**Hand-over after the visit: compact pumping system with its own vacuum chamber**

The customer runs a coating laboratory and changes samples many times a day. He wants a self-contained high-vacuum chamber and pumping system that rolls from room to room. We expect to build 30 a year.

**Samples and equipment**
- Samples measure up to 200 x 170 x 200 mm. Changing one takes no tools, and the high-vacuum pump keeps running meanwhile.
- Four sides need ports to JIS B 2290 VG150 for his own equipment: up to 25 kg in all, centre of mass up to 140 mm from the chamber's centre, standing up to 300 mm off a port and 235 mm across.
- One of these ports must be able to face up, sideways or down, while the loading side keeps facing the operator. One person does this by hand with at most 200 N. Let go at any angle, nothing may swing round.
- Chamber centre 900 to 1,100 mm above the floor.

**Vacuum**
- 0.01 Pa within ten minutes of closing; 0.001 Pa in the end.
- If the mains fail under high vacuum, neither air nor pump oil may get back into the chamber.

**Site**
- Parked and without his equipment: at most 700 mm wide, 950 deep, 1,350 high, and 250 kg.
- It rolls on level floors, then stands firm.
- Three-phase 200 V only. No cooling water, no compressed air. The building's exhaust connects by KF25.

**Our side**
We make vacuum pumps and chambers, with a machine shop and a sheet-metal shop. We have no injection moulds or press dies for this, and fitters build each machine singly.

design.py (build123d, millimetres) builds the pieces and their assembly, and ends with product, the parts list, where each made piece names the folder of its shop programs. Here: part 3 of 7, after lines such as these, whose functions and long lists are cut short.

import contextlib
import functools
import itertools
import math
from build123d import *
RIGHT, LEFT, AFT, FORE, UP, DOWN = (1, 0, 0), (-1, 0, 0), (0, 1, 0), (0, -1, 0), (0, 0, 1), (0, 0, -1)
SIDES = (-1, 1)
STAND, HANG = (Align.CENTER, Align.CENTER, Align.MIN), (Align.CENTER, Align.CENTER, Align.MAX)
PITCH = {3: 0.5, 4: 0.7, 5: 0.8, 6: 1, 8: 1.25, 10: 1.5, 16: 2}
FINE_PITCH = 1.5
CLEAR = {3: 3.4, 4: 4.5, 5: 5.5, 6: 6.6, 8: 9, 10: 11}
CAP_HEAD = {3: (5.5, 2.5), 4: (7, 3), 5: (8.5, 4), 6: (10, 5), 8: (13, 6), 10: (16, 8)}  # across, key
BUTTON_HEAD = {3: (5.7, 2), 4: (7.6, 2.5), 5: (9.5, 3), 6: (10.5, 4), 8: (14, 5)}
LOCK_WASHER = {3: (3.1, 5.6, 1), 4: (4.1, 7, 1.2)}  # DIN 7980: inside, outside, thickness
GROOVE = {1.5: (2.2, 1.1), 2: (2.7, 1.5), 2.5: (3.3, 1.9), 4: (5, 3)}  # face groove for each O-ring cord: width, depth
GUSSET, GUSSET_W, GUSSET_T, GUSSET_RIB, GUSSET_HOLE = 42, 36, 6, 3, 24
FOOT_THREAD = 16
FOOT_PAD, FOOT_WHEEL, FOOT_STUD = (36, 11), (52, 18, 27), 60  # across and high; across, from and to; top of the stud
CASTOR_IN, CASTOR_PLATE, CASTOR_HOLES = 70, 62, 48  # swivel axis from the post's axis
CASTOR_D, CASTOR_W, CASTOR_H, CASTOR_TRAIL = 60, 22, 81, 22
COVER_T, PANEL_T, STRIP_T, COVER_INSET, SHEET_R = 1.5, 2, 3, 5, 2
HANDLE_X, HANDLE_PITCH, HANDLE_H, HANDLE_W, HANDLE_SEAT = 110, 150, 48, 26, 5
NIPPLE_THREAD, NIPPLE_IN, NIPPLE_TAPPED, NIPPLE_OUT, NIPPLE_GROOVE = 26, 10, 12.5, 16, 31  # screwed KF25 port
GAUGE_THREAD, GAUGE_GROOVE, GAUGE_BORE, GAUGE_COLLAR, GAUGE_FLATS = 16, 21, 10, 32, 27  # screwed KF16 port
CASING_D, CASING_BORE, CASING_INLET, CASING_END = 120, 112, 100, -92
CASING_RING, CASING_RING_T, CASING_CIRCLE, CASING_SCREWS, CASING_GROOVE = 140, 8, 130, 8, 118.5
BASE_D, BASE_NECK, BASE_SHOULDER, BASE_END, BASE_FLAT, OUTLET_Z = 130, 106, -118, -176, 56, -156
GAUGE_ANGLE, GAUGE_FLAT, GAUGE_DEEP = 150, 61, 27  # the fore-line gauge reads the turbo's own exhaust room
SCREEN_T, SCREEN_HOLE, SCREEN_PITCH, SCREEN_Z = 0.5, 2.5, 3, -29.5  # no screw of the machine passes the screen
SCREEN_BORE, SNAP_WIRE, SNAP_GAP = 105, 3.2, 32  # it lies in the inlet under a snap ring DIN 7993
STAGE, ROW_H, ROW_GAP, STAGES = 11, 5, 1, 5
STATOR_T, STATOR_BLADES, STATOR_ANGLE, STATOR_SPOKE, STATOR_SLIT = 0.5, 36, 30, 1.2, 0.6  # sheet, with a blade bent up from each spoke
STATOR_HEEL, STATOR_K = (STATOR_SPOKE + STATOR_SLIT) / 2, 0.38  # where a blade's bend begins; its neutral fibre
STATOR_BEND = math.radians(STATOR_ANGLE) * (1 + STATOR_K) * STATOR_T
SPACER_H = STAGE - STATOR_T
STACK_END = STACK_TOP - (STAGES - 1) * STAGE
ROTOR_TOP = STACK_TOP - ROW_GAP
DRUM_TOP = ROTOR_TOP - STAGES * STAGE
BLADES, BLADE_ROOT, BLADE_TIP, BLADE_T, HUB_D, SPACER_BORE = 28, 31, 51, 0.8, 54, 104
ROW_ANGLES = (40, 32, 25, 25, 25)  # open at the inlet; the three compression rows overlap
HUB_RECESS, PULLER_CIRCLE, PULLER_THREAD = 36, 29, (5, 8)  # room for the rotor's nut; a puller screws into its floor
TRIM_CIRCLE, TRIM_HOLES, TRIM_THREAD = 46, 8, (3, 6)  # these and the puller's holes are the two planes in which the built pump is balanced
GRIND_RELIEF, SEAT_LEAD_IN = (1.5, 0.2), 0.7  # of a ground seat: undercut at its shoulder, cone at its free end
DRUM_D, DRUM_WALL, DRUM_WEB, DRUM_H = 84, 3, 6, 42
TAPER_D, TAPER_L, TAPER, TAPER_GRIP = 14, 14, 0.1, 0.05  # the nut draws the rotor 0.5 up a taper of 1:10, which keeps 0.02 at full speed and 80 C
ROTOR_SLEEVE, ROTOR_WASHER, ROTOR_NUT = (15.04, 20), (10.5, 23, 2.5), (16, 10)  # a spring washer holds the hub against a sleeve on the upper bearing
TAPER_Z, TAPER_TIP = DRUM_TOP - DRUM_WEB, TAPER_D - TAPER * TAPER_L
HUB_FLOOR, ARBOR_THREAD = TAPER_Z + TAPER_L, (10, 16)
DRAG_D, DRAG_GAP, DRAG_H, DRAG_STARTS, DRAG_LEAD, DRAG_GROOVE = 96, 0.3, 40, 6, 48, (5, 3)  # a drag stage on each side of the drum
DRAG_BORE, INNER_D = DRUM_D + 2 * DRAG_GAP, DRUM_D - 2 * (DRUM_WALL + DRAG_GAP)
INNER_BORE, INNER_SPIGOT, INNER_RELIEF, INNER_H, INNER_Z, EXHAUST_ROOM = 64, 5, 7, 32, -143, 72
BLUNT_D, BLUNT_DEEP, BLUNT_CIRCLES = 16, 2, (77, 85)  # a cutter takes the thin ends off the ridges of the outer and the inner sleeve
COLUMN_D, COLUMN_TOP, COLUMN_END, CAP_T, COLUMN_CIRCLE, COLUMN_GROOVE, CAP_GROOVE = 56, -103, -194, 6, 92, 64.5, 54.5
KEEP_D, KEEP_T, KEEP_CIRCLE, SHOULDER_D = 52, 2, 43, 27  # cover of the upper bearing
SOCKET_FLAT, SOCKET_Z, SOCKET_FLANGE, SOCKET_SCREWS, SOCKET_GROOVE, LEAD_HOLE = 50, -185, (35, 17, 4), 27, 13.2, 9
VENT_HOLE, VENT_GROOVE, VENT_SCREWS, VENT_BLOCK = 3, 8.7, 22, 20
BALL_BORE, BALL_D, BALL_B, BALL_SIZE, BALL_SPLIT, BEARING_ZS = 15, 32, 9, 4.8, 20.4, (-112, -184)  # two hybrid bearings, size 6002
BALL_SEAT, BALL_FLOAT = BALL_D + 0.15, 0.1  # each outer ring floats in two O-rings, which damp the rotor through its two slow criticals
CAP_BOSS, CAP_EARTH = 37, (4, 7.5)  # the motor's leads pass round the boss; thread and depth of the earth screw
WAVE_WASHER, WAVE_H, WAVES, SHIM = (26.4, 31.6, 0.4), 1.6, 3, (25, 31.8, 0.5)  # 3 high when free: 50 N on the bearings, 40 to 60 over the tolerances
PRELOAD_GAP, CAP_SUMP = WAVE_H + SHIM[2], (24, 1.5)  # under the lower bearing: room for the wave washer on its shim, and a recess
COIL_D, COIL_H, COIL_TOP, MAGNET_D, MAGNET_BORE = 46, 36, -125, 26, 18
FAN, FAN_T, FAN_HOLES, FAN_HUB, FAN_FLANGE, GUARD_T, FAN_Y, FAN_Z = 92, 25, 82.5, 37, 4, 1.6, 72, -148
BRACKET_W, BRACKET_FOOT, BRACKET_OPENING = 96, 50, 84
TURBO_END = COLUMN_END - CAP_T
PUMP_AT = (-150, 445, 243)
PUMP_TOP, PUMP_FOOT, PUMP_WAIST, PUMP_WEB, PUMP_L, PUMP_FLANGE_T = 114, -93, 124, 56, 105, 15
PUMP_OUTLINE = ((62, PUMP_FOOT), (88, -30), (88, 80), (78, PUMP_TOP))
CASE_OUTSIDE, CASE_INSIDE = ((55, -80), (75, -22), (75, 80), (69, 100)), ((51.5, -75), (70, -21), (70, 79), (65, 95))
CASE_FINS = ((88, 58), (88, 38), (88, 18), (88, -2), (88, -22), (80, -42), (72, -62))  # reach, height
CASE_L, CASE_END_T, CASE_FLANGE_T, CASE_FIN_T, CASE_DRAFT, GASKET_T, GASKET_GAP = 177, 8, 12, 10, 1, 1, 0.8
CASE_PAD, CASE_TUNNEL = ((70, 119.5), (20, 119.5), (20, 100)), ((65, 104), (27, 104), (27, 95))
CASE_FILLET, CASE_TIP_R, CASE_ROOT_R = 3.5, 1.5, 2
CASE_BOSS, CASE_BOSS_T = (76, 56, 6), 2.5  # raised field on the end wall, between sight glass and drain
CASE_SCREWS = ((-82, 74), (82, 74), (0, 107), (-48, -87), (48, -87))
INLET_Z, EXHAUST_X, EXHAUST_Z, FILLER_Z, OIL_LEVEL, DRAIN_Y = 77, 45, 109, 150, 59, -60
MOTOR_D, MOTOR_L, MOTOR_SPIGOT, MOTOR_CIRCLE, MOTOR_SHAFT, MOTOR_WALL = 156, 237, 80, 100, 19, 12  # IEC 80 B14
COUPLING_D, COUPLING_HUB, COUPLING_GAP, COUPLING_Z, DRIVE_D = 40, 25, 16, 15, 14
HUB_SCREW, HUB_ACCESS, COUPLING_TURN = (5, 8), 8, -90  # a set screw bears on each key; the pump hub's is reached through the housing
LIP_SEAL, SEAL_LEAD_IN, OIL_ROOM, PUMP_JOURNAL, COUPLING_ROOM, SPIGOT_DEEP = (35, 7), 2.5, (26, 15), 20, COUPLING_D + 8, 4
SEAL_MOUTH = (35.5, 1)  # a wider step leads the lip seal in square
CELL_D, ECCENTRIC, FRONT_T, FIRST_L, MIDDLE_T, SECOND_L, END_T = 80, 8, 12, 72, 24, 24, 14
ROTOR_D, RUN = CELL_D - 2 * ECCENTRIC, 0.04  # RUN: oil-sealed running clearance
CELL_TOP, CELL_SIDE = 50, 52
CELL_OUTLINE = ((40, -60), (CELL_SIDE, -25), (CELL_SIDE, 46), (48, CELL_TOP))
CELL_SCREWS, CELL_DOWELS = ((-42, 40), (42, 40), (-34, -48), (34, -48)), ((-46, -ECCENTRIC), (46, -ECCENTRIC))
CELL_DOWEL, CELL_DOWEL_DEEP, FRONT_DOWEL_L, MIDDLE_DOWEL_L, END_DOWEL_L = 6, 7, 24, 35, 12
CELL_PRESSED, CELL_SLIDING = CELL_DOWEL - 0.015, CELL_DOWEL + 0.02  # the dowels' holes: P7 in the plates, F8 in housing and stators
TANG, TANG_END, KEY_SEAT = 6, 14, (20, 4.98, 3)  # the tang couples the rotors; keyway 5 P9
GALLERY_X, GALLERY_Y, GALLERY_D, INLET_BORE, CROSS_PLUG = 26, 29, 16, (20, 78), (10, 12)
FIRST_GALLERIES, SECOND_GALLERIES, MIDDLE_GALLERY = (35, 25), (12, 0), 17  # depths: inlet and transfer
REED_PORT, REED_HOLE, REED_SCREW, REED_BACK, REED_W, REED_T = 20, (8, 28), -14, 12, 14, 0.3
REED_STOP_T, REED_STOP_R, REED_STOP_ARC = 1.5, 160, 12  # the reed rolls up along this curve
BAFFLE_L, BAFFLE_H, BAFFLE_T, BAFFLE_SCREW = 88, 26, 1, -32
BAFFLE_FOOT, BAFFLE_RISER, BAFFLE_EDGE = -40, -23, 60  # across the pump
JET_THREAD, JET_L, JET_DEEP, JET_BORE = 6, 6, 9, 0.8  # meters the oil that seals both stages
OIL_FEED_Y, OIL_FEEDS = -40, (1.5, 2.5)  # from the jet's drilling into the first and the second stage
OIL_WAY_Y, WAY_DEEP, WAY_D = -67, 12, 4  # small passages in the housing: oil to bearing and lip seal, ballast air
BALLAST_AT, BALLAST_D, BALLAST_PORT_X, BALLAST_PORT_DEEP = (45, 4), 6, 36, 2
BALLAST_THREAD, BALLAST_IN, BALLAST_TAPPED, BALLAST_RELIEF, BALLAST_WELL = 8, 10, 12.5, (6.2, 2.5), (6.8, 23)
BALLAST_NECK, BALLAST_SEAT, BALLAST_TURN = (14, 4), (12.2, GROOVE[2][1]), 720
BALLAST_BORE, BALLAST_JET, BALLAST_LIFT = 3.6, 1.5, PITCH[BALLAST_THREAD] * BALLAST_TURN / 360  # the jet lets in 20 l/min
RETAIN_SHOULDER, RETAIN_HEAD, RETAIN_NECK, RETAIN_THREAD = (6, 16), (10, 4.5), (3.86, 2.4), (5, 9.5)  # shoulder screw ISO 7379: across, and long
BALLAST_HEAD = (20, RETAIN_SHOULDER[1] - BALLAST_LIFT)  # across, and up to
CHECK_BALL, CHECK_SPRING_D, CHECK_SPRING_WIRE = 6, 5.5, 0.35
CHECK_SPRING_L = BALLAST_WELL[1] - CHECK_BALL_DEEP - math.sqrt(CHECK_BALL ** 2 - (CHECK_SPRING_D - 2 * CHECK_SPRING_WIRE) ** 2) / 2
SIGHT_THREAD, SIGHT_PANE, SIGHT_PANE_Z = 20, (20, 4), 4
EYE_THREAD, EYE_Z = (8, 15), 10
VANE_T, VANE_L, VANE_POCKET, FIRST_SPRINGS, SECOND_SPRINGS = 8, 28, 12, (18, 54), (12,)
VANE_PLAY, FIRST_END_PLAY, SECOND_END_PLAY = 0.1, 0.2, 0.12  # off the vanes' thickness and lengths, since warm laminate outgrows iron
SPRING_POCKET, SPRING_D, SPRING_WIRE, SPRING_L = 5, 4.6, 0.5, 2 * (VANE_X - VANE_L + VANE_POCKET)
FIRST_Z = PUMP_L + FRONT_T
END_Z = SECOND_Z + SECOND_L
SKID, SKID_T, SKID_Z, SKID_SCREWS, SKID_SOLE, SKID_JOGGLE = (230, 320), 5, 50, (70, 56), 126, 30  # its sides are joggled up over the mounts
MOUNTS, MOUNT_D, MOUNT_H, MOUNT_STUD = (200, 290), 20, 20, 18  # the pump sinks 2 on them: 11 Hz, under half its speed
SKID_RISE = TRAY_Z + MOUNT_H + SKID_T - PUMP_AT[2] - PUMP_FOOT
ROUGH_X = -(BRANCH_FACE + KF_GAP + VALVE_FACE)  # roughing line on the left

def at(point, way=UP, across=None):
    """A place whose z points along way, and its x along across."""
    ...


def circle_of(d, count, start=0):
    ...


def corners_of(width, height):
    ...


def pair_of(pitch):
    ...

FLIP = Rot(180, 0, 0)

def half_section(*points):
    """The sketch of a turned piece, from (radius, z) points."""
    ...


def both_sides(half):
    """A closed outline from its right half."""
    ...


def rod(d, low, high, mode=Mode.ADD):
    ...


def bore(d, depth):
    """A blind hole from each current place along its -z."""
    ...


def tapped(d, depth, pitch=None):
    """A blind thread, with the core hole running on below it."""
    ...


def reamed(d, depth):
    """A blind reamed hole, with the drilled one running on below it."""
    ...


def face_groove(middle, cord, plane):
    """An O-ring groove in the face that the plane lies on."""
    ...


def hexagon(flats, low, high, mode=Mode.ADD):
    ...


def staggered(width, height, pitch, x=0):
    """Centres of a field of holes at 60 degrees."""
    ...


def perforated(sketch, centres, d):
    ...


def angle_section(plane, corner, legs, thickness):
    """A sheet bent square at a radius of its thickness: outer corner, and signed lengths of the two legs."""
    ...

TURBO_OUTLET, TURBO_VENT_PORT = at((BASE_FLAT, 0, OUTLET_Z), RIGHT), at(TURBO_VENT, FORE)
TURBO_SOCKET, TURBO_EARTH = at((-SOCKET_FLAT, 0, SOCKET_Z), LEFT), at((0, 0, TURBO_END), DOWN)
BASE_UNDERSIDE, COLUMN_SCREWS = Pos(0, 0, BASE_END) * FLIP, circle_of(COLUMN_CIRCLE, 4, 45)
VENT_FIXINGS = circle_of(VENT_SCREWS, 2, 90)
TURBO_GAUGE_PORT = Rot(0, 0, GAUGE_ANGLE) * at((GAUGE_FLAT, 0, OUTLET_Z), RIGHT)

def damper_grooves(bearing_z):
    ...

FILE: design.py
def make_turbo_base():
    spigot, under, ledge, floor = CASING_BORE / 2 - 0.05, CASING_END - 10, CASING_END - DRAG_H, BASE_END + 7
    room, seat, turn = EXHAUST_ROOM / 2, INNER_D / 2 - 0.04, INNER_Z + INNER_SPIGOT
    with BuildPart() as base:
        revolve(half_section((SPACER_BORE / 2, STACK_END), (spigot, STACK_END), (spigot, CASING_END), (CASING_RING / 2, CASING_END), (CASING_RING / 2, under),
                             (BASE_NECK / 2, under), (BASE_NECK / 2, BASE_SHOULDER), (BASE_D / 2, BASE_SHOULDER), (BASE_D / 2, BASE_END),
                             (COLUMN_D / 2 + 1, BASE_END), (COLUMN_D / 2, BASE_END + 1), (COLUMN_D / 2, floor), (room, floor), (room, INNER_Z),
                             (seat, INNER_Z), (seat, turn), (DRAG_D / 2 - 1.5, turn), (DRAG_D / 2 - 1.5, ledge), (DRAG_D / 2, ledge),
                             (DRAG_D / 2, CASING_END), (SPACER_BORE / 2, CASING_END)), Axis.Z)
        face_groove(CASING_GROOVE, 2.5, Plane.XY.offset(CASING_END))
        face_groove(COLUMN_GROOVE, 2.5, Plane(BASE_UNDERSIDE))
        with Locations((0, 0, CASING_END)), PolarLocations(CASING_CIRCLE / 2, CASING_SCREWS):
            bore(4, CASING_END - under)
        with Locations(TURBO_OUTLET, TURBO_VENT_PORT, TURBO_GAUGE_PORT):
            Box(90, 90, 12, align=STAND, mode=Mode.SUBTRACT)  # flats for the ports
        with Locations(TURBO_GAUGE_PORT):
            bore(GAUGE_THREAD, NIPPLE_TAPPED)
            bore(GAUGE_THREAD - FINE_PITCH, GAUGE_DEEP)
        with Locations(TURBO_OUTLET):
            bore(NIPPLE_THREAD, NIPPLE_TAPPED)
            bore(NIPPLE_THREAD - FINE_PITCH, 24)
        face_groove(VENT_GROOVE, 2, Plane(TURBO_VENT_PORT))
        with Locations(TURBO_VENT_PORT):
            bore(VENT_HOLE, 30)
            with Locations(*VENT_FIXINGS):
                tapped(4, 12)
        with Locations(BASE_UNDERSIDE), Locations(*COLUMN_SCREWS):
            tapped(5, 13)
    return base.part


def make_turbo_column():
    outside, seat = COLUMN_D / 2 - 0.04, BEARING_ZS[0] - BALL_FLOAT
    with BuildPart() as column:
        revolve(half_section((BALL_SEAT / 2 + 0.5, COLUMN_TOP), (outside - 1, COLUMN_TOP), (outside, COLUMN_TOP - 1), (outside, BASE_END),
                             (BASE_NECK / 2, BASE_END), (BASE_NECK / 2, COLUMN_END), (COIL_D / 2, COLUMN_END), (COIL_D / 2, COIL_TOP),
                             (SHOULDER_D / 2, COIL_TOP), (SHOULDER_D / 2, seat), (BALL_SEAT / 2, seat), (BALL_SEAT / 2, COLUMN_TOP - 0.5)), Axis.Z)
        damper_grooves(BEARING_ZS[0])
        with Locations((0, 0, COLUMN_TOP)), PolarLocations(KEEP_CIRCLE / 2, 4):
            tapped(3, 8)
        with Locations((0, 0, BASE_END)), Locations(*COLUMN_SCREWS):
            bore(CLEAR[5], BASE_END - COLUMN_END)
        with Locations(TURBO_SOCKET):
            Box(50, 30, 5, align=STAND, mode=Mode.SUBTRACT)
            bore(LEAD_HOLE, 30)  # for the motor's leads
            with Locations(*pair_of(SOCKET_SCREWS)):
                tapped(3, 9.5)
        face_groove(SOCKET_GROOVE, 1.5, Plane(TURBO_SOCKET))
    return column.part


def make_bearing_cover():
    with BuildPart() as cover:
        rod(KEEP_D, 0, KEEP_T)
        Hole(SHOULDER_D / 2)
        with PolarLocations(KEEP_CIRCLE / 2, 4):
            Hole(CLEAR[3] / 2)
    return cover.part


def make_turbo_cap():
    top, floor = BEARING_ZS[1] + BALL_B, BEARING_ZS[1] - PRELOAD_GAP
    with BuildPart() as cap:
        revolve(half_section((0, TURBO_END), (BASE_NECK / 2, TURBO_END), (BASE_NECK / 2, COLUMN_END), (COIL_D / 2 - 0.02, COLUMN_END),
                             (COIL_D / 2 - 0.02, COLUMN_END + 4), (CAP_BOSS / 2, COLUMN_END + 4), (CAP_BOSS / 2, top),
                             (BALL_SEAT / 2, top), (BALL_SEAT / 2, floor), (0, floor)), Axis.Z)
        damper_grooves(BEARING_ZS[1])
        with Locations((0, 0, floor)):
            bore(*CAP_SUMP)
        face_groove(CAP_GROOVE, 2.5, Plane.XY.offset(COLUMN_END))
        with Locations((0, 0, COLUMN_END)), Locations(*COLUMN_SCREWS):
            bore(CLEAR[5], CAP_T)
        with Locations(TURBO_EARTH):
            tapped(*CAP_EARTH)
    return cap.part


ARBOR_END, SHAFT_TOP = HUB_FLOOR - 1, HUB_FLOOR + ARBOR_THREAD[1]
ARBOR = [((TAPER_D + TAPER_GRIP - TAPER * (z - TAPER_Z)) / 2, z) for z in (TAPER_Z - 1, ARBOR_END)]
SHAFT_SEATS = ((BALL_BORE + 0.01, BEARING_ZS[1] + BALL_B, BEARING_ZS[1]), (MAGNET_BORE + 0.03, COIL_TOP, BEARING_ZS[1] + BALL_B),
               (BALL_BORE + 0.01, BEARING_ZS[0], ARBOR[0][1] - GRIND_RELIEF[0]))  # ground: across, shoulder, free end


def make_turbo_shaft():
    """Bearings and magnet are pressed on; the rotor sits on the taper."""
    width, depth = GRIND_RELIEF
    with BuildPart() as shaft:
        rod(MAGNET_BORE + 2, COIL_TOP, BEARING_ZS[0])
        for d, shoulder, end in SHAFT_SEATS:
            way, r = math.copysign(1, end - shoulder), d / 2
            revolve(half_section((0, shoulder), (r - depth, shoulder), (r - depth, shoulder + way * width), (r, shoulder + way * width),
                                 (r, end - way * SEAT_LEAD_IN), (r - 0.3, end), (0, end)), Axis.Z)
        rod(TAPER_D - depth, ARBOR[0][1] - width, ARBOR[0][1])
        revolve(half_section((0, ARBOR[0][1]), *ARBOR, (0, ARBOR_END)), Axis.Z)
        rod(7.7, ARBOR_END, ARBOR_END + 2)  # thread relief
        rod(ARBOR_THREAD[0], ARBOR_END + 2, SHAFT_TOP)
        chamfer(shaft.edges().group_by(Axis.Z)[-1], 0.8)
    return shaft.part


def make_rotor_sleeve():
    """The rotor's shoulder; its length sets how far the hub is drawn up the taper."""
    return make_ring(*ROTOR_SLEEVE, TAPER_Z - BEARING_ZS[0] - BALL_B)


def make_preload_shim():
    return make_ring(*SHIM)


def blade(root, tip, high, angle, thickness):
    """One flat blade along x, at an angle to the plane of its row."""
    slope = math.tan(math.radians(angle))
    lean, half, land = high / 2 / slope, thickness / 2 / math.sin(math.radians(angle)), 0.5
    upper = [(lean + half - land, high / 2 - land * slope), (lean + half - land, high / 2), (lean - half, high / 2)]
    with BuildPart() as vane:
        with BuildSketch(Plane.YZ.offset(root)):
            Polygon(*[(way * y, way * z) for way in SIDES for y, z in upper], align=None)
        extrude(amount=tip - root)
    return vane.part


ROW_TOPS = [ROTOR_TOP - k * STAGE for k in range(STAGES)]


def rotor_blank(row_d):
    """Hub, drag drum and five plain rows of this diameter."""
    with BuildPart() as blank:
        rod(HUB_D, DRUM_TOP, ROTOR_TOP)
        for top in ROW_TOPS:
            rod(row_d, top - ROW_H, top)
        rod(DRUM_D, DRUM_TOP - DRUM_H, DRUM_TOP)
        rod(DRUM_D - 2 * DRUM_WALL, DRUM_TOP - DRUM_H, TAPER_Z, Mode.SUBTRACT)
        rod(HUB_RECESS, HUB_FLOOR, ROTOR_TOP, Mode.SUBTRACT)
        revolve(half_section((0, TAPER_Z), (TAPER_D / 2, TAPER_Z), (TAPER_TIP / 2, HUB_FLOOR), (0, HUB_FLOOR)), Axis.Z, mode=Mode.SUBTRACT)
    return blank.part


def make_turbo_rotor():
    """One piece, which comes off the shaft whole when the bearings are changed. With its stators it compresses nitrogen 2e9 times, water 3e7 times."""
    with BuildPart() as rotor:
        add(rotor_blank(2 * BLADE_ROOT))
        with Locations((0, 0, HUB_FLOOR)), PolarLocations(PULLER_CIRCLE / 2, 4):
            tapped(*PULLER_THREAD)
        with Locations((0, 0, ROTOR_TOP)), PolarLocations(TRIM_CIRCLE / 2, TRIM_HOLES):
            tapped(*TRIM_THREAD)
        for top, angle in zip(ROW_TOPS, ROW_ANGLES):
            with BuildPart(mode=Mode.PRIVATE) as vane:
                add(blade(BLADE_ROOT - 1, BLADE_TIP + 1, ROW_H, angle, BLADE_T))
                Cylinder(BLADE_TIP, STAGE, mode=Mode.INTERSECT)
            with Locations((0, 0, top - ROW_H / 2)), PolarLocations(0, BLADES):
                add(vane.part)
    return rotor.part


STATOR_SPOKES = circle_of(0, STATOR_BLADES, 180 / STATOR_BLADES)[1:STATOR_BLADES // 2]


def stator_window(start, inset=0):
    """The sheet between a spoke along x and the one before it: from start beside the spoke, and inset from the other three sides."""
    pitch = math.radians(360 / STATOR_BLADES)
    ends = (BLADE_ROOT + inset, BLADE_TIP - inset)
    far = [(x, (STATOR_SPOKE / 2 + inset) / math.cos(pitch) - x * math.tan(pitch)) for x in ends]
    with BuildSketch() as window:
        Polygon(*far, *[(x, -start) for x in reversed(ends)], align=None)
    return window.sketch


def stator_web():
    """The two rims and the spokes."""
    with BuildSketch() as web:
        Circle(CASING_BORE / 2 - 0.2)
        Circle(HUB_D / 2 + 1, mode=Mode.SUBTRACT)
        with Locations((0, 0.1)):
            Rectangle(CASING_D, CASING_D, align=(Align.CENTER, Align.MIN), mode=Mode.INTERSECT)
        window = stator_window(STATOR_SPOKE / 2)
        with Locations(*STATOR_SPOKES):
            add(window, mode=Mode.SUBTRACT)
    return web.sketch


def make_stator_half():
    fold = Axis((0, -STATOR_HEEL, 2 * STATOR_T), LEFT)
    with BuildPart() as vane:
        with Locations(((BLADE_ROOT + BLADE_TIP) / 2, -STATOR_HEEL / 2)):
            Box(BLADE_TIP - BLADE_ROOT - 2 * STATOR_SLIT, STATOR_HEEL, STATOR_T, align=STAND)
        revolve(vane.faces().sort_by(Axis.Y)[0], fold, STATOR_ANGLE)
        wing = Pos(0, STATOR_BEND) * stator_window(STATOR_HEEL + STATOR_BEND, STATOR_SLIT)
        extrude(wing.rotate(fold, STATOR_ANGLE), amount=STATOR_T)
    with BuildPart() as stator:
        extrude(stator_web(), amount=STATOR_T)
        with Locations(*STATOR_SPOKES):
            add(vane.part)
    return stator.part


def make_stator_spacer():
    return make_ring(SPACER_BORE, CASING_BORE - 0.1, SPACER_H)


def make_inlet_screen():
    holes = [c for c in staggered(SCREEN_BORE, SCREEN_BORE, SCREEN_PITCH) if math.hypot(*c) < (CASING_INLET - SCREEN_HOLE) / 2]
    with BuildPart() as screen:
        with BuildSketch(mode=Mode.PRIVATE) as blank:
            Circle(SCREEN_BORE / 2 - 0.2)
        extrude(perforated(blank.sketch, holes, SCREEN_HOLE), amount=SCREEN_T)
    return screen.part


RIDGE_END = 180 * DRAG_GROOVE[0] / DRAG_LEAD + 3  # degrees from a groove's middle
INNER_START, INNER_TOP = INNER_SPIGOT + INNER_RELIEF, INNER_SPIGOT + INNER_RELIEF + INNER_H
BLUNT_PLACES = [*[Pos(0, 0, DRAG_H) * place for place in circle_of(BLUNT_CIRCLES[0], DRAG_STARTS, RIDGE_END)],
                *[place * FLIP for place in circle_of(BLUNT_CIRCLES[0], DRAG_STARTS, -RIDGE_END)]]
INNER_BLUNT_PLACES = [Pos(0, 0, INNER_TOP) * place for place in circle_of(BLUNT_CIRCLES[1], DRAG_STARTS, -RIDGE_END)]


def drag_star(inside, outside, width, start, height, hand):
    """A core with helical ribs of this axial width; hand is 1 for a right-hand twist."""
    spread = DRAG_D * math.tan(math.pi * width / DRAG_LEAD)
    with BuildSketch() as star:
        with PolarLocations(0, DRAG_STARTS, start):
            Polygon((0, 0), (DRAG_D, -spread), (DRAG_D, spread), align=None)
        Circle(outside / 2, mode=Mode.INTERSECT)
        Circle(inside / 2)
    return Solid.extrude_linear_with_rotation(star.face(), (0, 0, 0), (0, 0, height), hand * 360 * height / DRAG_LEAD)


def make_drag_sleeve():
    """Six left-hand grooves lead the gas that the drum drags along down to its rim."""
    width, depth = DRAG_GROOVE
    with BuildPart() as sleeve:
        rod(DRAG_D + 0.09, 0, DRAG_H)  # shrunk into the base
        add(drag_star(DRAG_BORE, DRAG_BORE + 2 * depth, width, 0, DRAG_H, -1), mode=Mode.SUBTRACT)
        with Locations(*BLUNT_PLACES):
            bore(BLUNT_D, BLUNT_DEEP)
    return sleeve.part


def make_inner_drag_sleeve():
    """Six right-hand grooves lead the gas up inside the drum; it leaves down the bore."""
    width, depth = DRAG_GROOVE
    with BuildPart() as sleeve:
        rod(INNER_D, 0, INNER_SPIGOT)  # shrunk into the base
        rod(INNER_D - 2 * depth - 0.4, INNER_SPIGOT, INNER_START)
        with Locations((0, 0, INNER_START)):
            add(drag_star(INNER_D - 2 * depth, INNER_D, DRAG_LEAD / DRAG_STARTS - width, 180 / DRAG_STARTS, INNER_H, 1))
        Hole(INNER_BORE / 2)
        with Locations(*INNER_BLUNT_PLACES):
            bore(BLUNT_D, BLUNT_DEEP)
    return sleeve.part


FAN_SEAT = at((0, FAN_Y + COVER_T, FAN_Z), AFT)


def make_fan_bracket():
    under = TURBO_END - COVER_T
    with BuildPart() as bracket:
        extrude(angle_section(Plane.YZ, (FAN_Y + COVER_T, under), (-BRACKET_FOOT, FAN_Z + BRACKET_W / 2 - under), COVER_T), amount=BRACKET_W / 2, both=True)
        with Locations((0, 0, TURBO_END)), Locations(*COLUMN_SCREWS[:2]):
            bore(CLEAR[5], COVER_T)
        with Locations(FAN_SEAT):
            bore(BRACKET_OPENING, COVER_T)
            with GridLocations(FAN_HOLES, FAN_HOLES, 2, 2):
                bore(CLEAR[4], COVER_T)
    return bracket.part


# ================================================================ rotary vane pump
PUMP_INLET = at((PUMP_AT[0] - ROUGH_X, PUMP_TOP, INLET_Z), AFT)
PUMP_EXHAUST, PUMP_FILLER = at((EXHAUST_X, PUMP_TOP, EXHAUST_Z), AFT, UP), at((EXHAUST_X, PUMP_TOP, FILLER_Z), AFT)
PUMP_SOLE = at((0, PUMP_FOOT, SKID_Z), FORE)
CROSS_DRILLING = at((CELL_SIDE, GALLERY_Y - 1, MIDDLE_T / 2), RIGHT)
OIL_DRILLING, OIL_JET = at((0, PUMP_FOOT, PUMP_L - WAY_DEEP), FORE), at((0, CELL_OUTLINE[0][1], MIDDLE_T / 2), FORE)
BALLAST_PORT, PUMP_EYE = at((PUMP_OUTLINE[1][0], BALLAST_AT[1], PUMP_L - PUMP_FLANGE_T / 2), RIGHT), at((0, PUMP_TOP, EYE_Z), AFT)
BALLAST_STOP = Pos(0, -(BALLAST_HEAD[0] + RETAIN_SHOULDER[0]) / 2 - 0.4) * BALLAST_PORT
OIL_DRILLING_L, JET_DRILLING_L = 1 - PUMP_FOOT - OIL_ROOM[0] / 2, 1 - OIL_JET.position.Y - PUMP_JOURNAL / 2
BALLAST_DRILLING_L = BALLAST_PORT.position.X - BALLAST_AT[0]
SEAL_Z = PUMP_L - OIL_ROOM[1] - LIP_SEAL[1]
DRIVE_Z = COUPLING_Z + COUPLING_HUB + COUPLING_GAP
KEY_PLACE = Rot(0, 0, COUPLING_TURN) * at((0, DRIVE_D / 2 - KEY_SEAT[2], DRIVE_Z + COUPLING_HUB / 2 - FIRST_Z), AFT, UP)
HUB_WINDOW = at((PUMP_WAIST / 2, 0, DRIVE_Z + COUPLING_HUB / 2), RIGHT)
OIL_FEED_PLACES = [at((0, OIL_FEED_Y, 0), DOWN), at((0, OIL_FEED_Y, MIDDLE_T))]
SIDE_POCKETS = [at((side * PUMP_WEB / 2, 10, MOTOR_WALL + 25), (side, 0, 0)) for side in SIDES]
INLET_GALLERY = Pos(-GALLERY_X, GALLERY_Y, INLET_Z - 6)
SIGHT_PORT, DRAIN_PORT = Pos(0, OIL_LEVEL, CASE_L), Pos(0, DRAIN_Y, CASE_L)
CASE_PORTS = ((PUMP_EXHAUST, NIPPLE_THREAD), (PUMP_FILLER, 16), (SIGHT_PORT, SIGHT_THREAD), (DRAIN_PORT, 16))  # fine threads


def dowel_places(z, way):
    """Of the two dowels in the face at z that looks this way."""
    return [at((x, y, z), way) for x, y in CELL_DOWELS]

def plugged_drilling(mouth, length):
    """A passage whose mouth takes a threaded plug."""
    with Locations(mouth):
        bore(CROSS_PLUG[0] - PITCH[CROSS_PLUG[0]], length)
        bore(*CROSS_PLUG)


def make_pump_housing():
    with BuildPart() as housing:
        with BuildSketch(Plane.XY.offset(PUMP_L)):
            Polygon(*both_sides(PUMP_OUTLINE), align=None)
        extrude(amount=-PUMP_FLANGE_T)
        with Locations((0, (PUMP_TOP + PUMP_FOOT) / 2)):
            Box(PUMP_WAIST, PUMP_TOP - PUMP_FOOT, PUMP_L, align=STAND)
        with BuildSketch(*map(Plane, SIDE_POCKETS)):
            RectangleRounded(164, 50, 10)  # side pockets give room for the motor's screws
        extrude(amount=PUMP_WAIST / 2, mode=Mode.SUBTRACT)
        with Locations(FLIP):
            bore(MOTOR_SPIGOT, SPIGOT_DEEP)
            bore(COUPLING_ROOM, SEAL_Z)
            bore(SEAL_MOUTH[0], SEAL_Z + SEAL_MOUTH[1])
            bore(LIP_SEAL[0], SEAL_Z + LIP_SEAL[1])
            bore(OIL_ROOM[0], PUMP_L)
            with PolarLocations(MOTOR_CIRCLE / 2, 4, 45):
                bore(CLEAR[6], MOTOR_WALL)
        with Locations(PUMP_INLET):
            tapped(NIPPLE_THREAD, NIPPLE_TAPPED, FINE_PITCH)
            bore(*INLET_BORE)
        with BuildSketch(Plane.XY.offset(PUMP_L)):
            gallery = Vector(-GALLERY_X, GALLERY_Y)
            SlotCenterPoint((gallery + Vector(PUMP_INLET.position.X, 38)) / 2, gallery, GALLERY_D)  # from the inlet to the first stage
        extrude(amount=INLET_GALLERY.position.Z - PUMP_L, mode=Mode.SUBTRACT)
        with Locations((0, 0, PUMP_L)):
            with Locations(*CELL_SCREWS):
                tapped(8, 20)
            with Locations(*CASE_SCREWS):
                tapped(6, PUMP_FLANGE_T + 2)
            with Locations((0, OIL_WAY_Y), BALLAST_AT):
                bore(WAY_D, WAY_DEEP)
        with Locations(*dowel_places(PUMP_L, UP)):
            reamed(CELL_SLIDING, CELL_DOWEL_DEEP)
        plugged_drilling(OIL_DRILLING, OIL_DRILLING_L)  # floods the room between the seal's lip and the bearing plate
        with Locations(HUB_WINDOW):
            bore(HUB_ACCESS, PUMP_WAIST / 2)
        with Locations(BALLAST_PORT):
            bore(*BALLAST_SEAT)
            bore(BALLAST_THREAD, BALLAST_TAPPED)
            bore(*BALLAST_WELL)  # guides the check ball, and seats its spring
            bore(WAY_D, BALLAST_DRILLING_L)
        with Locations(BALLAST_STOP):
            tapped(RETAIN_THREAD[0], RETAIN_THREAD[1] + 2)
        with Locations(PUMP_EYE):
            tapped(*EYE_THREAD)
        with Locations(PUMP_SOLE), GridLocations(*SKID_SCREWS, 2, 2):
            tapped(6, 13)
    return housing.part


def cell_block(length):
    """The outline that stators and plates share, with the holes for their four screws."""
    with BuildSketch() as outline:
        Polygon(*both_sides(CELL_OUTLINE), align=None)
        with Locations(*CELL_SCREWS):
            Circle(CLEAR[8] / 2, mode=Mode.SUBTRACT)
    extrude(outline.sketch, amount=length)


def reed_seat(length):
    return at((0, CELL_TOP, length - REED_BACK), AFT)


def pump_stator(length, inlet, transfer):
    with BuildPart() as stator:
        cell_block(length)
        with Locations((0, -ECCENTRIC)):
            Hole(CELL_D / 2)
        with Locations(at((-GALLERY_X, GALLERY_Y, 0), DOWN)):
            bore(GALLERY_D, inlet)
        if transfer:
            with Locations((GALLERY_X, GALLERY_Y, length)):
                bore(GALLERY_D, transfer)
            with Locations(BALLAST_AT):
                Hole(BALLAST_D / 2)  # the ballast air passes the first stage by
        with Locations(reed_seat(length) * Pos(REED_PORT, 0)):
            bore(*REED_HOLE)
        with Locations(reed_seat(length) * Pos(REED_SCREW, 0)):
            tapped(4, 10)
        with Locations(reed_seat(length) * Pos(BAFFLE_SCREW, 0)):
            tapped(4, 8.5)
        with Locations(*CELL_DOWELS):
            Hole(CELL_SLIDING / 2)
    return stator.part


def make_first_stator():
    return pump_stator(FIRST_L, *FIRST_GALLERIES)


def make_second_stator():
    return pump_stator(SECOND_L, *SECOND_GALLERIES)


def make_bearing_plate():
    """Carries the drive journal, and is the first stage's ground end wall."""
    with BuildPart() as plate:
        cell_block(FRONT_T)
        Hole(PUMP_JOURNAL / 2)
        with Locations((-GALLERY_X, GALLERY_Y)):
            Hole(GALLERY_D / 2)
        with Locations(BALLAST_AT):
            Hole(BALLAST_D / 2)
        with Locations(*CELL_DOWELS):
            Hole(CELL_PRESSED / 2)
    return plate.part


def make_middle_plate():
    with BuildPart() as plate:
        cell_block(MIDDLE_T)
        Hole(PUMP_JOURNAL / 2)
        with Locations(at((GALLERY_X, GALLERY_Y, 0), DOWN), (-GALLERY_X, GALLERY_Y, MIDDLE_T)):
            bore(GALLERY_D, MIDDLE_GALLERY)
        plugged_drilling(CROSS_DRILLING, CELL_SIDE + GALLERY_X)  # leads from the first stage's outlet to the second's inlet
        with Locations(OIL_JET):
            bore(JET_THREAD - PITCH[JET_THREAD], JET_DRILLING_L)
            bore(JET_THREAD, JET_DEEP)
        for place, d in zip(OIL_FEED_PLACES, OIL_FEEDS):
            with Locations(place):
                bore(d, MIDDLE_T / 2)
        with Locations(BALLAST_AT):
            Hole(BALLAST_D / 2)
        with BuildSketch(Plane.XY.offset(MIDDLE_T)):
            SlotCenterPoint(((BALLAST_AT[0] + BALLAST_PORT_X) / 2, BALLAST_AT[1]), BALLAST_AT, BALLAST_D)  # opens where the second stage compresses
        extrude(amount=-BALLAST_PORT_DEEP, mode=Mode.SUBTRACT)
        with Locations(*CELL_DOWELS):
            Hole(CELL_PRESSED / 2)
    return plate.part


def make_end_plate():
    with BuildPart() as plate:
        cell_block(END_T)
        Hole(PUMP_JOURNAL / 2)
        with Locations(*dowel_places(0, DOWN)):
            reamed(CELL_PRESSED, CELL_DOWEL_DEEP)
    return plate.part


def make_first_rotor():
    nose, shoulder, tail = DRIVE_Z - FIRST_Z, DRIVE_Z + COUPLING_HUB - FIRST_Z, FIRST_L + TANG_END
    drive, journal, body = DRIVE_D / 2 - 0.015, (PUMP_JOURNAL - RUN) / 2, ROTOR_D / 2 - RUN
    with BuildPart() as rotor:
        revolve(half_section((0, nose), (drive - 0.5, nose), (drive, nose + 0.5), (drive, shoulder), (journal - 1, shoulder),
                             (journal, shoulder + SEAL_LEAD_IN), (journal, RUN), (body, RUN), (body, FIRST_L - RUN), (journal, FIRST_L - RUN),
                             (journal, tail), (0, tail)), Axis.Z)
        Box(CELL_D, VANE_T + RUN, FIRST_L, align=STAND, mode=Mode.SUBTRACT)
        with Locations((0, 0, tail)):
            Box(TANG, PUMP_JOURNAL, TANG, align=HANG, mode=Mode.SUBTRACT)  # drives the second rotor's tang
        with BuildSketch(Plane(KEY_PLACE)):
            SlotOverall(*KEY_SEAT[:2])
        extrude(amount=KEY_SEAT[2], mode=Mode.SUBTRACT)
    return rotor.part


def make_second_rotor():
    nose = TANG_END - TANG + 0.5 - MIDDLE_T
    with BuildPart() as rotor:
        rod(PUMP_JOURNAL - RUN, nose, SECOND_L + END_T - 1)
        rod(ROTOR_D - 2 * RUN, RUN, SECOND_L - RUN)
        Box(CELL_D, VANE_T + RUN, SECOND_L, align=STAND, mode=Mode.SUBTRACT)
        with Locations((0, 0, nose)), Locations(*pair_of(PUMP_JOURNAL + TANG - RUN)):
            Box(PUMP_JOURNAL, PUMP_JOURNAL, TANG, align=STAND, mode=Mode.SUBTRACT)
    return rotor.part


def pump_vane(length, end_play, springs):
    with BuildPart() as vane:
        with BuildSketch(Plane.XY.offset(end_play / 2)):
            Circle(VANE_T / 2)
            Rectangle(VANE_L, VANE_T, align=(Align.MAX, Align.CENTER))
            Rectangle(CELL_D, VANE_T - VANE_PLAY, mode=Mode.INTERSECT)
        extrude(amount=length - end_play)
        with Locations(*[at((-VANE_L, 0, z), LEFT) for z in springs]):
            bore(SPRING_POCKET, VANE_POCKET)
    return vane.part


def make_first_vane():
    return pump_vane(FIRST_L, FIRST_END_PLAY, FIRST_SPRINGS)


def make_second_vane():
    return pump_vane(SECOND_L, SECOND_END_PLAY, SECOND_SPRINGS)


def make_vane_spring():
    return make_ring(SPRING_D - 2 * SPRING_WIRE, SPRING_D, SPRING_L)


def make_exhaust_reed():
    with BuildPart() as reed:
        with BuildSketch():
            SlotCenterPoint(((REED_PORT + REED_SCREW) / 2, 0), (REED_PORT, 0), REED_W)
            with Locations((REED_SCREW, 0)):
                Circle(CLEAR[4] / 2, mode=Mode.SUBTRACT)
        extrude(amount=REED_T)
    return reed.part


def make_reed_stop():
    with BuildPart() as stop:
        Box(REED_W, REED_W, REED_STOP_T, align=STAND)
        Hole(CLEAR[4] / 2)
        revolve(stop.faces().sort_by(Axis.X)[-1], Axis((REED_W / 2, 0, REED_STOP_R + REED_STOP_T), FORE), REED_STOP_ARC)
    return stop.part


BAFFLE_PITCH = MIDDLE_T + SECOND_L
BAFFLE_SEAT = at((0, CELL_TOP, END_Z - REED_BACK - BAFFLE_PITCH / 2), AFT, UP)
BAFFLE_SCREWS = [Pos(0, BAFFLE_SCREW) * place for place in pair_of(BAFFLE_PITCH)]


def make_oil_baffle():
    """A roof over the two reeds, which keeps their spray out of the exhaust."""
    middle = BAFFLE_H / 2
    with BuildPart() as baffle:
        for corner, legs in (((BAFFLE_RISER, 0), (BAFFLE_FOOT - BAFFLE_RISER, middle)),
                             ((BAFFLE_RISER - BAFFLE_T, BAFFLE_H), (BAFFLE_EDGE - BAFFLE_RISER + BAFFLE_T, -middle))):
            extrude(angle_section(Plane.YZ, corner, legs, BAFFLE_T), amount=BAFFLE_L / 2, both=True)
        with Locations(*BAFFLE_SCREWS):
            Hole(CLEAR[4] / 2)
    return baffle.part


BALLAST_JET_PLACE = at((BALLAST_RELIEF[0] / 2, 0, -BALLAST_RELIEF[1] / 2), RIGHT)


def make_ballast_screw():
    """Backed off two turns, tight against its stop, it lets air through its jet and past the ball on its tip into the second stage; z = 0 seals."""
    with BuildPart() as screw:
        rod(BALLAST_HEAD[0], BALLAST_NECK[1], BALLAST_HEAD[1])  # knurled
        chamfer(screw.edges().group_by(Axis.Z)[-1], 0.3)
        rod(BALLAST_NECK[0], 0, BALLAST_NECK[1])
        rod(BALLAST_RELIEF[0], -BALLAST_RELIEF[1], 0)
        rod(BALLAST_THREAD, -BALLAST_IN, -BALLAST_RELIEF[1])
        chamfer(screw.edges().group_by(Axis.Z)[0], 0.8)
        bore(BALLAST_BORE, BALLAST_IN)
        with Locations(BALLAST_JET_PLACE):
            bore(BALLAST_JET, BALLAST_RELIEF[0] / 2)
    return screw.part


def make_check_spring():
    """Keeps the ball on its seat, so that no oil blows out while the stage compresses."""
    return make_ring(CHECK_SPRING_D - 2 * CHECK_SPRING_WIRE, CHECK_SPRING_D, CHECK_SPRING_L)


def case_room():
    """The oil case's mouth, with the tunnel under the exhaust pad."""
    with BuildSketch() as room:
        Polygon(*CASE_INSIDE[:-1], *CASE_TUNNEL, *both_sides(CASE_INSIDE)[len(CASE_INSIDE):], align=None)
        fillet(room.vertices().sort_by_distance(CASE_TUNNEL[-1])[1:], 6.2)
        fillet(room.vertices().sort_by_distance(CASE_TUNNEL[-1])[0], 2.5)
    return room.sketch


def drafted(sketch, low, high):
    """A prism that narrows along z by the pattern's draft, and has the sketch's size at z = 0."""
    with BuildPart() as prism:
        extrude(Pos(0, 0, low) * sketch, amount=high - low)
        draft(prism.faces().sort_by(Axis.Z)[1:-1], Plane.XY, CASE_DRAFT)
    return prism.part


def lengthwise(shapes):
    return shapes.edges().filter_by(lambda edge: edge.length > CASE_L - 1)


def fin_tips(case):
    """The edges along the tips of the oil case's fins."""
    return lengthwise(case.faces().filter_by(lambda face: abs(face.normal_at().X) > 0.99 and abs(face.bounding_box().size.Y - CASE_FIN_T) < 0.2))


def oil_case_outside(stock=0, length=CASE_L):
    """Cast with the mouth down; stock lies on the flange's face and on the end wall."""
    with BuildPart() as casting:
        with BuildSketch(mode=Mode.PRIVATE) as outside:
            Polygon(*CASE_OUTSIDE[:-1], *CASE_PAD, *both_sides(CASE_OUTSIDE)[len(CASE_OUTSIDE):], align=None)
            for reach, height in CASE_FINS:
                with Locations((0, height)):
                    Rectangle(2 * reach - 1, CASE_FIN_T)
        add(drafted(outside.sketch, -stock, length + stock))
        fillet(lengthwise(casting) - fin_tips(casting), CASE_FILLET)
        fillet(fin_tips(casting), CASE_TIP_R)
        rod(3 * PUMP_TOP, -stock, CASE_FLANGE_T)
        fillet(casting.faces().filter_by(Plane.XY).sort_by(Axis.Z)[1].inner_wires()[0].edges(), CASE_ROOT_R)
        with BuildSketch(mode=Mode.PRIVATE) as flange:
            Polygon(*both_sides(PUMP_OUTLINE), align=None)
            with Locations((EXHAUST_X, CASE_PAD[0][1] + 0.5)):
                Rectangle(CASE_PAD[0][0] - CASE_PAD[1][0] + 1, CASE_FIN_T, align=(Align.CENTER, Align.MAX))
        add(drafted(flange.sketch, -stock - 1, length + stock + 1), mode=Mode.INTERSECT)
    return casting.part


def oil_case_core(low=0):
    with BuildPart() as core:
        add(drafted(case_room(), low, CASE_L - CASE_END_T))
        fillet(core.edges().group_by(Axis.Z)[-1], 3)
    return core.part


def make_oil_case():
    with BuildPart() as case:
        add(oil_case_outside())
        add(oil_case_core(), mode=Mode.SUBTRACT)
        split(bisect_by=Plane(PUMP_FILLER), keep=Keep.BOTTOM)  # the pad is machined level
        with BuildSketch(Plane.XY.offset(CASE_L)):
            RectangleRounded(*CASE_BOSS)
        extrude(amount=CASE_BOSS_T)
        with Locations((0, 0, CASE_FLANGE_T)), Locations(*CASE_SCREWS):
            bore(CLEAR[6], CASE_FLANGE_T)
        for place, thread in CASE_PORTS:
            with Locations(place):
                bore(thread, 14)
    return case.part


def make_case_gasket():
    with BuildPart() as gasket:
        with BuildSketch():
            Polygon(*both_sides(PUMP_OUTLINE), align=None)
            add(case_room(), mode=Mode.SUBTRACT)
            with Locations(*CASE_SCREWS):
                Circle(CLEAR[6] / 2, mode=Mode.SUBTRACT)
        extrude(amount=GASKET_T / 2, both=True)
    return gasket.part


SKID_KNEE = SKID_SOLE / 2 + 2 * SKID_T * math.tan(math.radians(SKID_JOGGLE / 2))  # the underside's two corners, before they are rounded
SKID_SHOULDER = SKID_KNEE + SKID_RISE / math.tan(math.radians(SKID_JOGGLE))


def make_pump_skid():
    under = [(SKID_KNEE, 0), (SKID_SHOULDER, SKID_RISE)]
    over = [(x - SKID_T * math.tan(math.radians(SKID_JOGGLE / 2)), z + SKID_T) for x, z in under]
    with BuildPart() as skid:
        with BuildSketch(Plane.XZ) as section:
            Polygon(*both_sides([*under, (SKID[0] / 2, SKID_RISE), (SKID[0] / 2, SKID_RISE + SKID_T), *reversed(over)]), align=None)
            for corners, radius in (((over[0], under[1]), SKID_T), ((under[0], over[1]), 2 * SKID_T)):
                fillet([section.vertices().sort_by_distance(corner)[0] for corner in both_sides(corners)], radius)
        extrude(amount=SKID[1] / 2, both=True)
        with BuildSketch():
            RectangleRounded(*SKID, 10)
            with Locations(*corners_of(*MOUNTS), *corners_of(*SKID_SCREWS)):
                Circle(CLEAR[6] / 2, mode=Mode.SUBTRACT)
        extrude(amount=SKID_RISE + SKID_T, mode=Mode.INTERSECT)
    return skid.part


# ================================================================ standard parts
def make_ring(inside, outside, height):
    with BuildPart() as ring:
        rod(outside, 0, height)
        Hole(inside / 2)
    return ring.part


def shank(d, length):
    tip = min(0.12 * d, 0.6)
    return [(0, -length), (d / 2 - tip, -length), (d / 2, tip - length), (d / 2, 0)]


def make_cap_screw(d, length):
    head, key = CAP_HEAD[d]
    with BuildPart() as screw:
        revolve(half_section(*shank(d, length), (head / 2, 0), (head / 2, 0.9 * d), (head / 2 - 0.1 * d, d), (0, d)), Axis.Z)
        hexagon(key, 0.45 * d, d, Mode.SUBTRACT)
    return screw.part


def make_vented_screw(d, length):
    """Drilled through, so that no air stays under its tip in the vacuum."""
    with BuildPart() as screw:
        add(make_cap_screw(d, length))
        Hole(0.15 * d)
    return screw.part


def make_button_screw(d, length):
    head, key = BUTTON_HEAD[d]
    high = 0.55 * d
    with BuildPart() as screw:
        with BuildSketch(Plane.XZ):
            with BuildLine():
                Polyline((0.2 * head, high), (0, high), *shank(d, length), (head / 2, 0), (head / 2, 0.15 * high))
                ThreePointArc((head / 2, 0.15 * high), (0.454 * head, 0.4 * high), (0.2 * head, high))
            make_face()
        revolve(axis=Axis.Z)
        hexagon(key, 0.4 * high, high, Mode.SUBTRACT)
    return screw.part


def make_shoulder_screw():
    (shoulder, length), (head, high), (neck, relief), (d, deep) = RETAIN_SHOULDER, RETAIN_HEAD, RETAIN_NECK, RETAIN_THREAD
    with BuildPart() as screw:
        rod(d, -deep, -relief)
        rod(neck, -relief, 0)
        rod(shoulder, 0, length)
        rod(head, length, length + high)
        ends = screw.edges().group_by(Axis.Z)
        chamfer(ends[0] + ends[-1], 0.4)
        hexagon(3, length + high - 2.4, length + high, Mode.SUBTRACT)
    return screw.part


def make_hex_bolt(length):
    with BuildPart() as bolt:  # M10
        revolve(half_section(*shank(10, length), (0, 0)), Axis.Z)
        hexagon(16, 0, 6.4)
    return bolt.part


def make_set_screw(d, length):
    with BuildPart() as screw:
        revolve(half_section(*shank(d, length), (0, 0)), Axis.Z)
        hexagon(d / 2, -0.39 * length, 0, Mode.SUBTRACT)
    return screw.part


def make_nut(d, flats, high):
    with BuildPart() as nut:
        hexagon(flats, 0, high)
        Hole(d / 2)
    return nut.part


def make_dowel(d, length):
    with BuildPart() as pin:
        rod(d, 0, length)
        chamfer(pin.edges().filter_by(GeomType.CIRCLE), d / 10)
    return pin.part


def make_vented_dowel(d, length):
    """A flat lets the air out of its hole, and a thread draws it."""
    with BuildPart() as pin:
        add(make_dowel(d, length))
        split(bisect_by=Plane.YZ.offset(d / 2 - 0.2), keep=Keep.BOTTOM)
        rod(3, length / 2, length, Mode.SUBTRACT)
    return pin.part


def make_lock_washer(d):
    inside, outside, thickness = LOCK_WASHER[d]
    with BuildPart() as washer:  # pressed flat
        add(make_ring(inside, outside, thickness))
        Box(outside, 0.3, thickness, align=(Align.MIN, Align.CENTER, Align.MIN), mode=Mode.SUBTRACT)
    return washer.part


def make_wave_washer():
    inside, outside, thickness = WAVE_WASHER
    swing = (WAVE_H - thickness) / 2
    with BuildPart() as washer:
        with BuildLine(mode=Mode.PRIVATE):
            rims = [Spline([Vector(d / 2, 0, swing * (1 + math.cos(math.radians(WAVES * angle)))).rotate(Axis.Z, angle) for angle in range(0, 360, 15)],
                           periodic=True) for d in (inside, outside)]
        add(Solid.extrude(Face.make_surface_from_curves(*(rim.edge() for rim in rims)), (0, 0, thickness)))
    return washer.part


def make_snap_ring():
    with BuildPart() as ring:
        with BuildSketch(Plane.XZ), Locations((SCREEN_BORE / 2, SNAP_WIRE / 2)):
            Circle(SNAP_WIRE / 2)
        revolve(axis=Axis.Z, revolution_arc=360 - math.degrees(2 * SNAP_GAP / SCREEN_BORE))
    return ring.part


def make_ball(d):
    with BuildPart() as ball:
        Sphere(d / 2)
    return ball.part


def make_e_clip(groove, outside, thickness):
    with BuildPart() as clip:
        with BuildSketch():
            Circle(outside / 2)
            Circle(groove / 2, mode=Mode.SUBTRACT)
            Rectangle(outside, 0.85 * groove, align=(Align.MIN, Align.CENTER), mode=Mode.SUBTRACT)
        extrude(amount=thickness)
    return clip.part


def make_key():
    with BuildPart() as key:  # DIN 6885 A 5 x 5 x 20
        with BuildSketch():
            SlotOverall(20, 5)
        extrude(amount=5)
    return key.part


def make_o_ring(inside, cord):
    with BuildPart() as ring:
        Torus((inside + cord) / 2, cord / 2)
    return ring.part


def make_oblong_ring(width, height, radius):
    """An O-ring stretched round the inner wall of the groove with this middle line."""
    play = GROOVE[4][0] - 4
    with BuildPart() as ring:
        with BuildSketch(mode=Mode.PRIVATE) as track:
            RectangleRounded(width - play, height - play, radius - play / 2)
        path = track.face().outer_wire()
        with BuildSketch(Plane(path @ 0, z_dir=path % 0)):
            Circle(4 / 2)
        sweep(path=path)
    return ring.part


def make_hammer_nut(d):
    with BuildPart() as nut:
        with BuildSketch(Plane.YZ):
            Polygon(*both_sides([(7, -5), (9.5, -2.5), (9.5, 0)]), align=None)
        extrude(amount=3.9, both=True)
        for length, amount, mode in ((19, -5, Mode.INTERSECT), (7.8, 2.2, Mode.ADD)):
            with BuildSketch() as plan:
                Rectangle(7.8, length)
                fillet([v for v in plan.vertices() if v.X * v.Y > 0], 3.5)  # two round corners let it turn one way
            extrude(amount=amount, mode=mode)
        Hole(d / 2)
    return nut.part


# ================================================================ bought hardware
GUSSET_FIXINGS = [Pos(GUSSET_HOLE, 0), at((0, 0, GUSSET_HOLE), RIGHT, UP)]


def make_gusset():
    with BuildPart() as gusset:
        with BuildSketch(Plane.XZ):
            Polygon((0, 0), (GUSSET, 0), (GUSSET, GUSSET_T), (GUSSET_T, GUSSET), (0, GUSSET), align=None)
        extrude(amount=GUSSET_W / 2, both=True)
        with Locations((GUSSET_T, 0, GUSSET_T)):
            Box(GUSSET, GUSSET_W - 2 * GUSSET_RIB, GUSSET, align=(Align.MIN, Align.CENTER, Align.MIN), mode=Mode.SUBTRACT)
        with Locations(*GUSSET_FIXINGS):
            rod(CLEAR[6], 0, GUSSET_T, Mode.SUBTRACT)
    return gusset.part


def make_levelling_foot():
    (pad, high), (wheel, low, top) = FOOT_PAD, FOOT_WHEEL
    with BuildPart() as foot:
        rod(wheel, low, top)
        fillet(foot.edges().filter_by(GeomType.CIRCLE), 3)
        rod(FOOT_THREAD, high, FOOT_STUD)
        revolve(half_section((0, 0), (pad / 2, 0), (pad / 2, high), (12, low), (0, low)), Axis.Z)
    return foot.part


CASTOR_AXLE = at((-CASTOR_TRAIL, 0, CASTOR_D / 2 - CASTOR_H), AFT)


def make_castor_plate():
    with BuildPart() as plate:
        with BuildSketch():
            RectangleRounded(CASTOR_PLATE, CASTOR_PLATE, 5)
            with GridLocations(CASTOR_HOLES, CASTOR_HOLES, 2, 2):
                Circle(CLEAR[6] / 2, mode=Mode.SUBTRACT)
        extrude(amount=-2)
        revolve(half_section((0, -2), (15, -2), (19, -6), (4, -6), (4, -12.1), (6, -12.1), (4, -14), (0, -14)), Axis.Z)  # race and king pin
    return plate.part


def make_castor_fork():
    inside, axle = CASTOR_W + 4, CASTOR_AXLE.position
    with BuildPart() as fork:
        with BuildSketch(Plane.XZ):
            Polygon((-20, -10), (axle.X - 8, axle.Z), (axle.X + 5, axle.Z - 6), (20, -18), (20, -10), align=None)
            with Locations((axle.X, axle.Z)):
                Circle(8.5)
        extrude(amount=inside / 2 + 2, both=True)
        with Locations((0, 0, -12)):
            Box(2 * CASTOR_D, inside, CASTOR_H, align=HANG, mode=Mode.SUBTRACT)
        rod(42, -10, -6)
        rod(8.1, -13, 0, Mode.SUBTRACT)
        with Locations(CASTOR_AXLE):
            Cylinder(4, inside + 10)
    return fork.part


def make_castor_wheel():
    with BuildPart() as wheel:
        Cylinder(CASTOR_D / 2, CASTOR_W)
        fillet(wheel.edges().filter_by(GeomType.CIRCLE), 3.5)
        Cylinder(9, CASTOR_W + 3.6)
        Hole(8.1 / 2)
    return wheel.part


def make_handle():
    end, foot = HANDLE_PITCH / 2 + 13, 12
    with BuildPart() as handle:
        with BuildSketch(Plane.YZ) as side:
            Polygon(*both_sides([(end, 0), (end, foot), (63, foot), (43, HANDLE_H)]), align=None)
            Polygon(*both_sides([(55, 0), (40, HANDLE_H - 14)]), align=None, mode=Mode.SUBTRACT)
            fillet(side.vertices().filter_by_position(Axis.Y, foot + 1, HANDLE_H), 10)
            fillet(side.vertices().filter_by_position(Axis.Y, foot - 1, foot + 1), 4)
        extrude(amount=HANDLE_W / 2, both=True)
        fillet([e for e in handle.edges() if abs(e.center().X) > HANDLE_W / 2 - 0.1 and e.center().Z > 0.1], 2.5)
        with Locations((0, 0, HANDLE_SEAT)), GridLocations(0, HANDLE_PITCH, 1, 2):
            bore(CLEAR[6], HANDLE_SEAT)
            rod(11, 0, foot, Mode.SUBTRACT)
    return handle.part


def make_ball_knob(screw, d, high, deep):
    with BuildPart() as knob:  # DIN 319 C
        with Locations((0, 0, high - d / 2)):
            Sphere(d / 2)
        split(bisect_by=Plane.XY)
        rod(screw, 0, deep, Mode.SUBTRACT)
    return knob.part
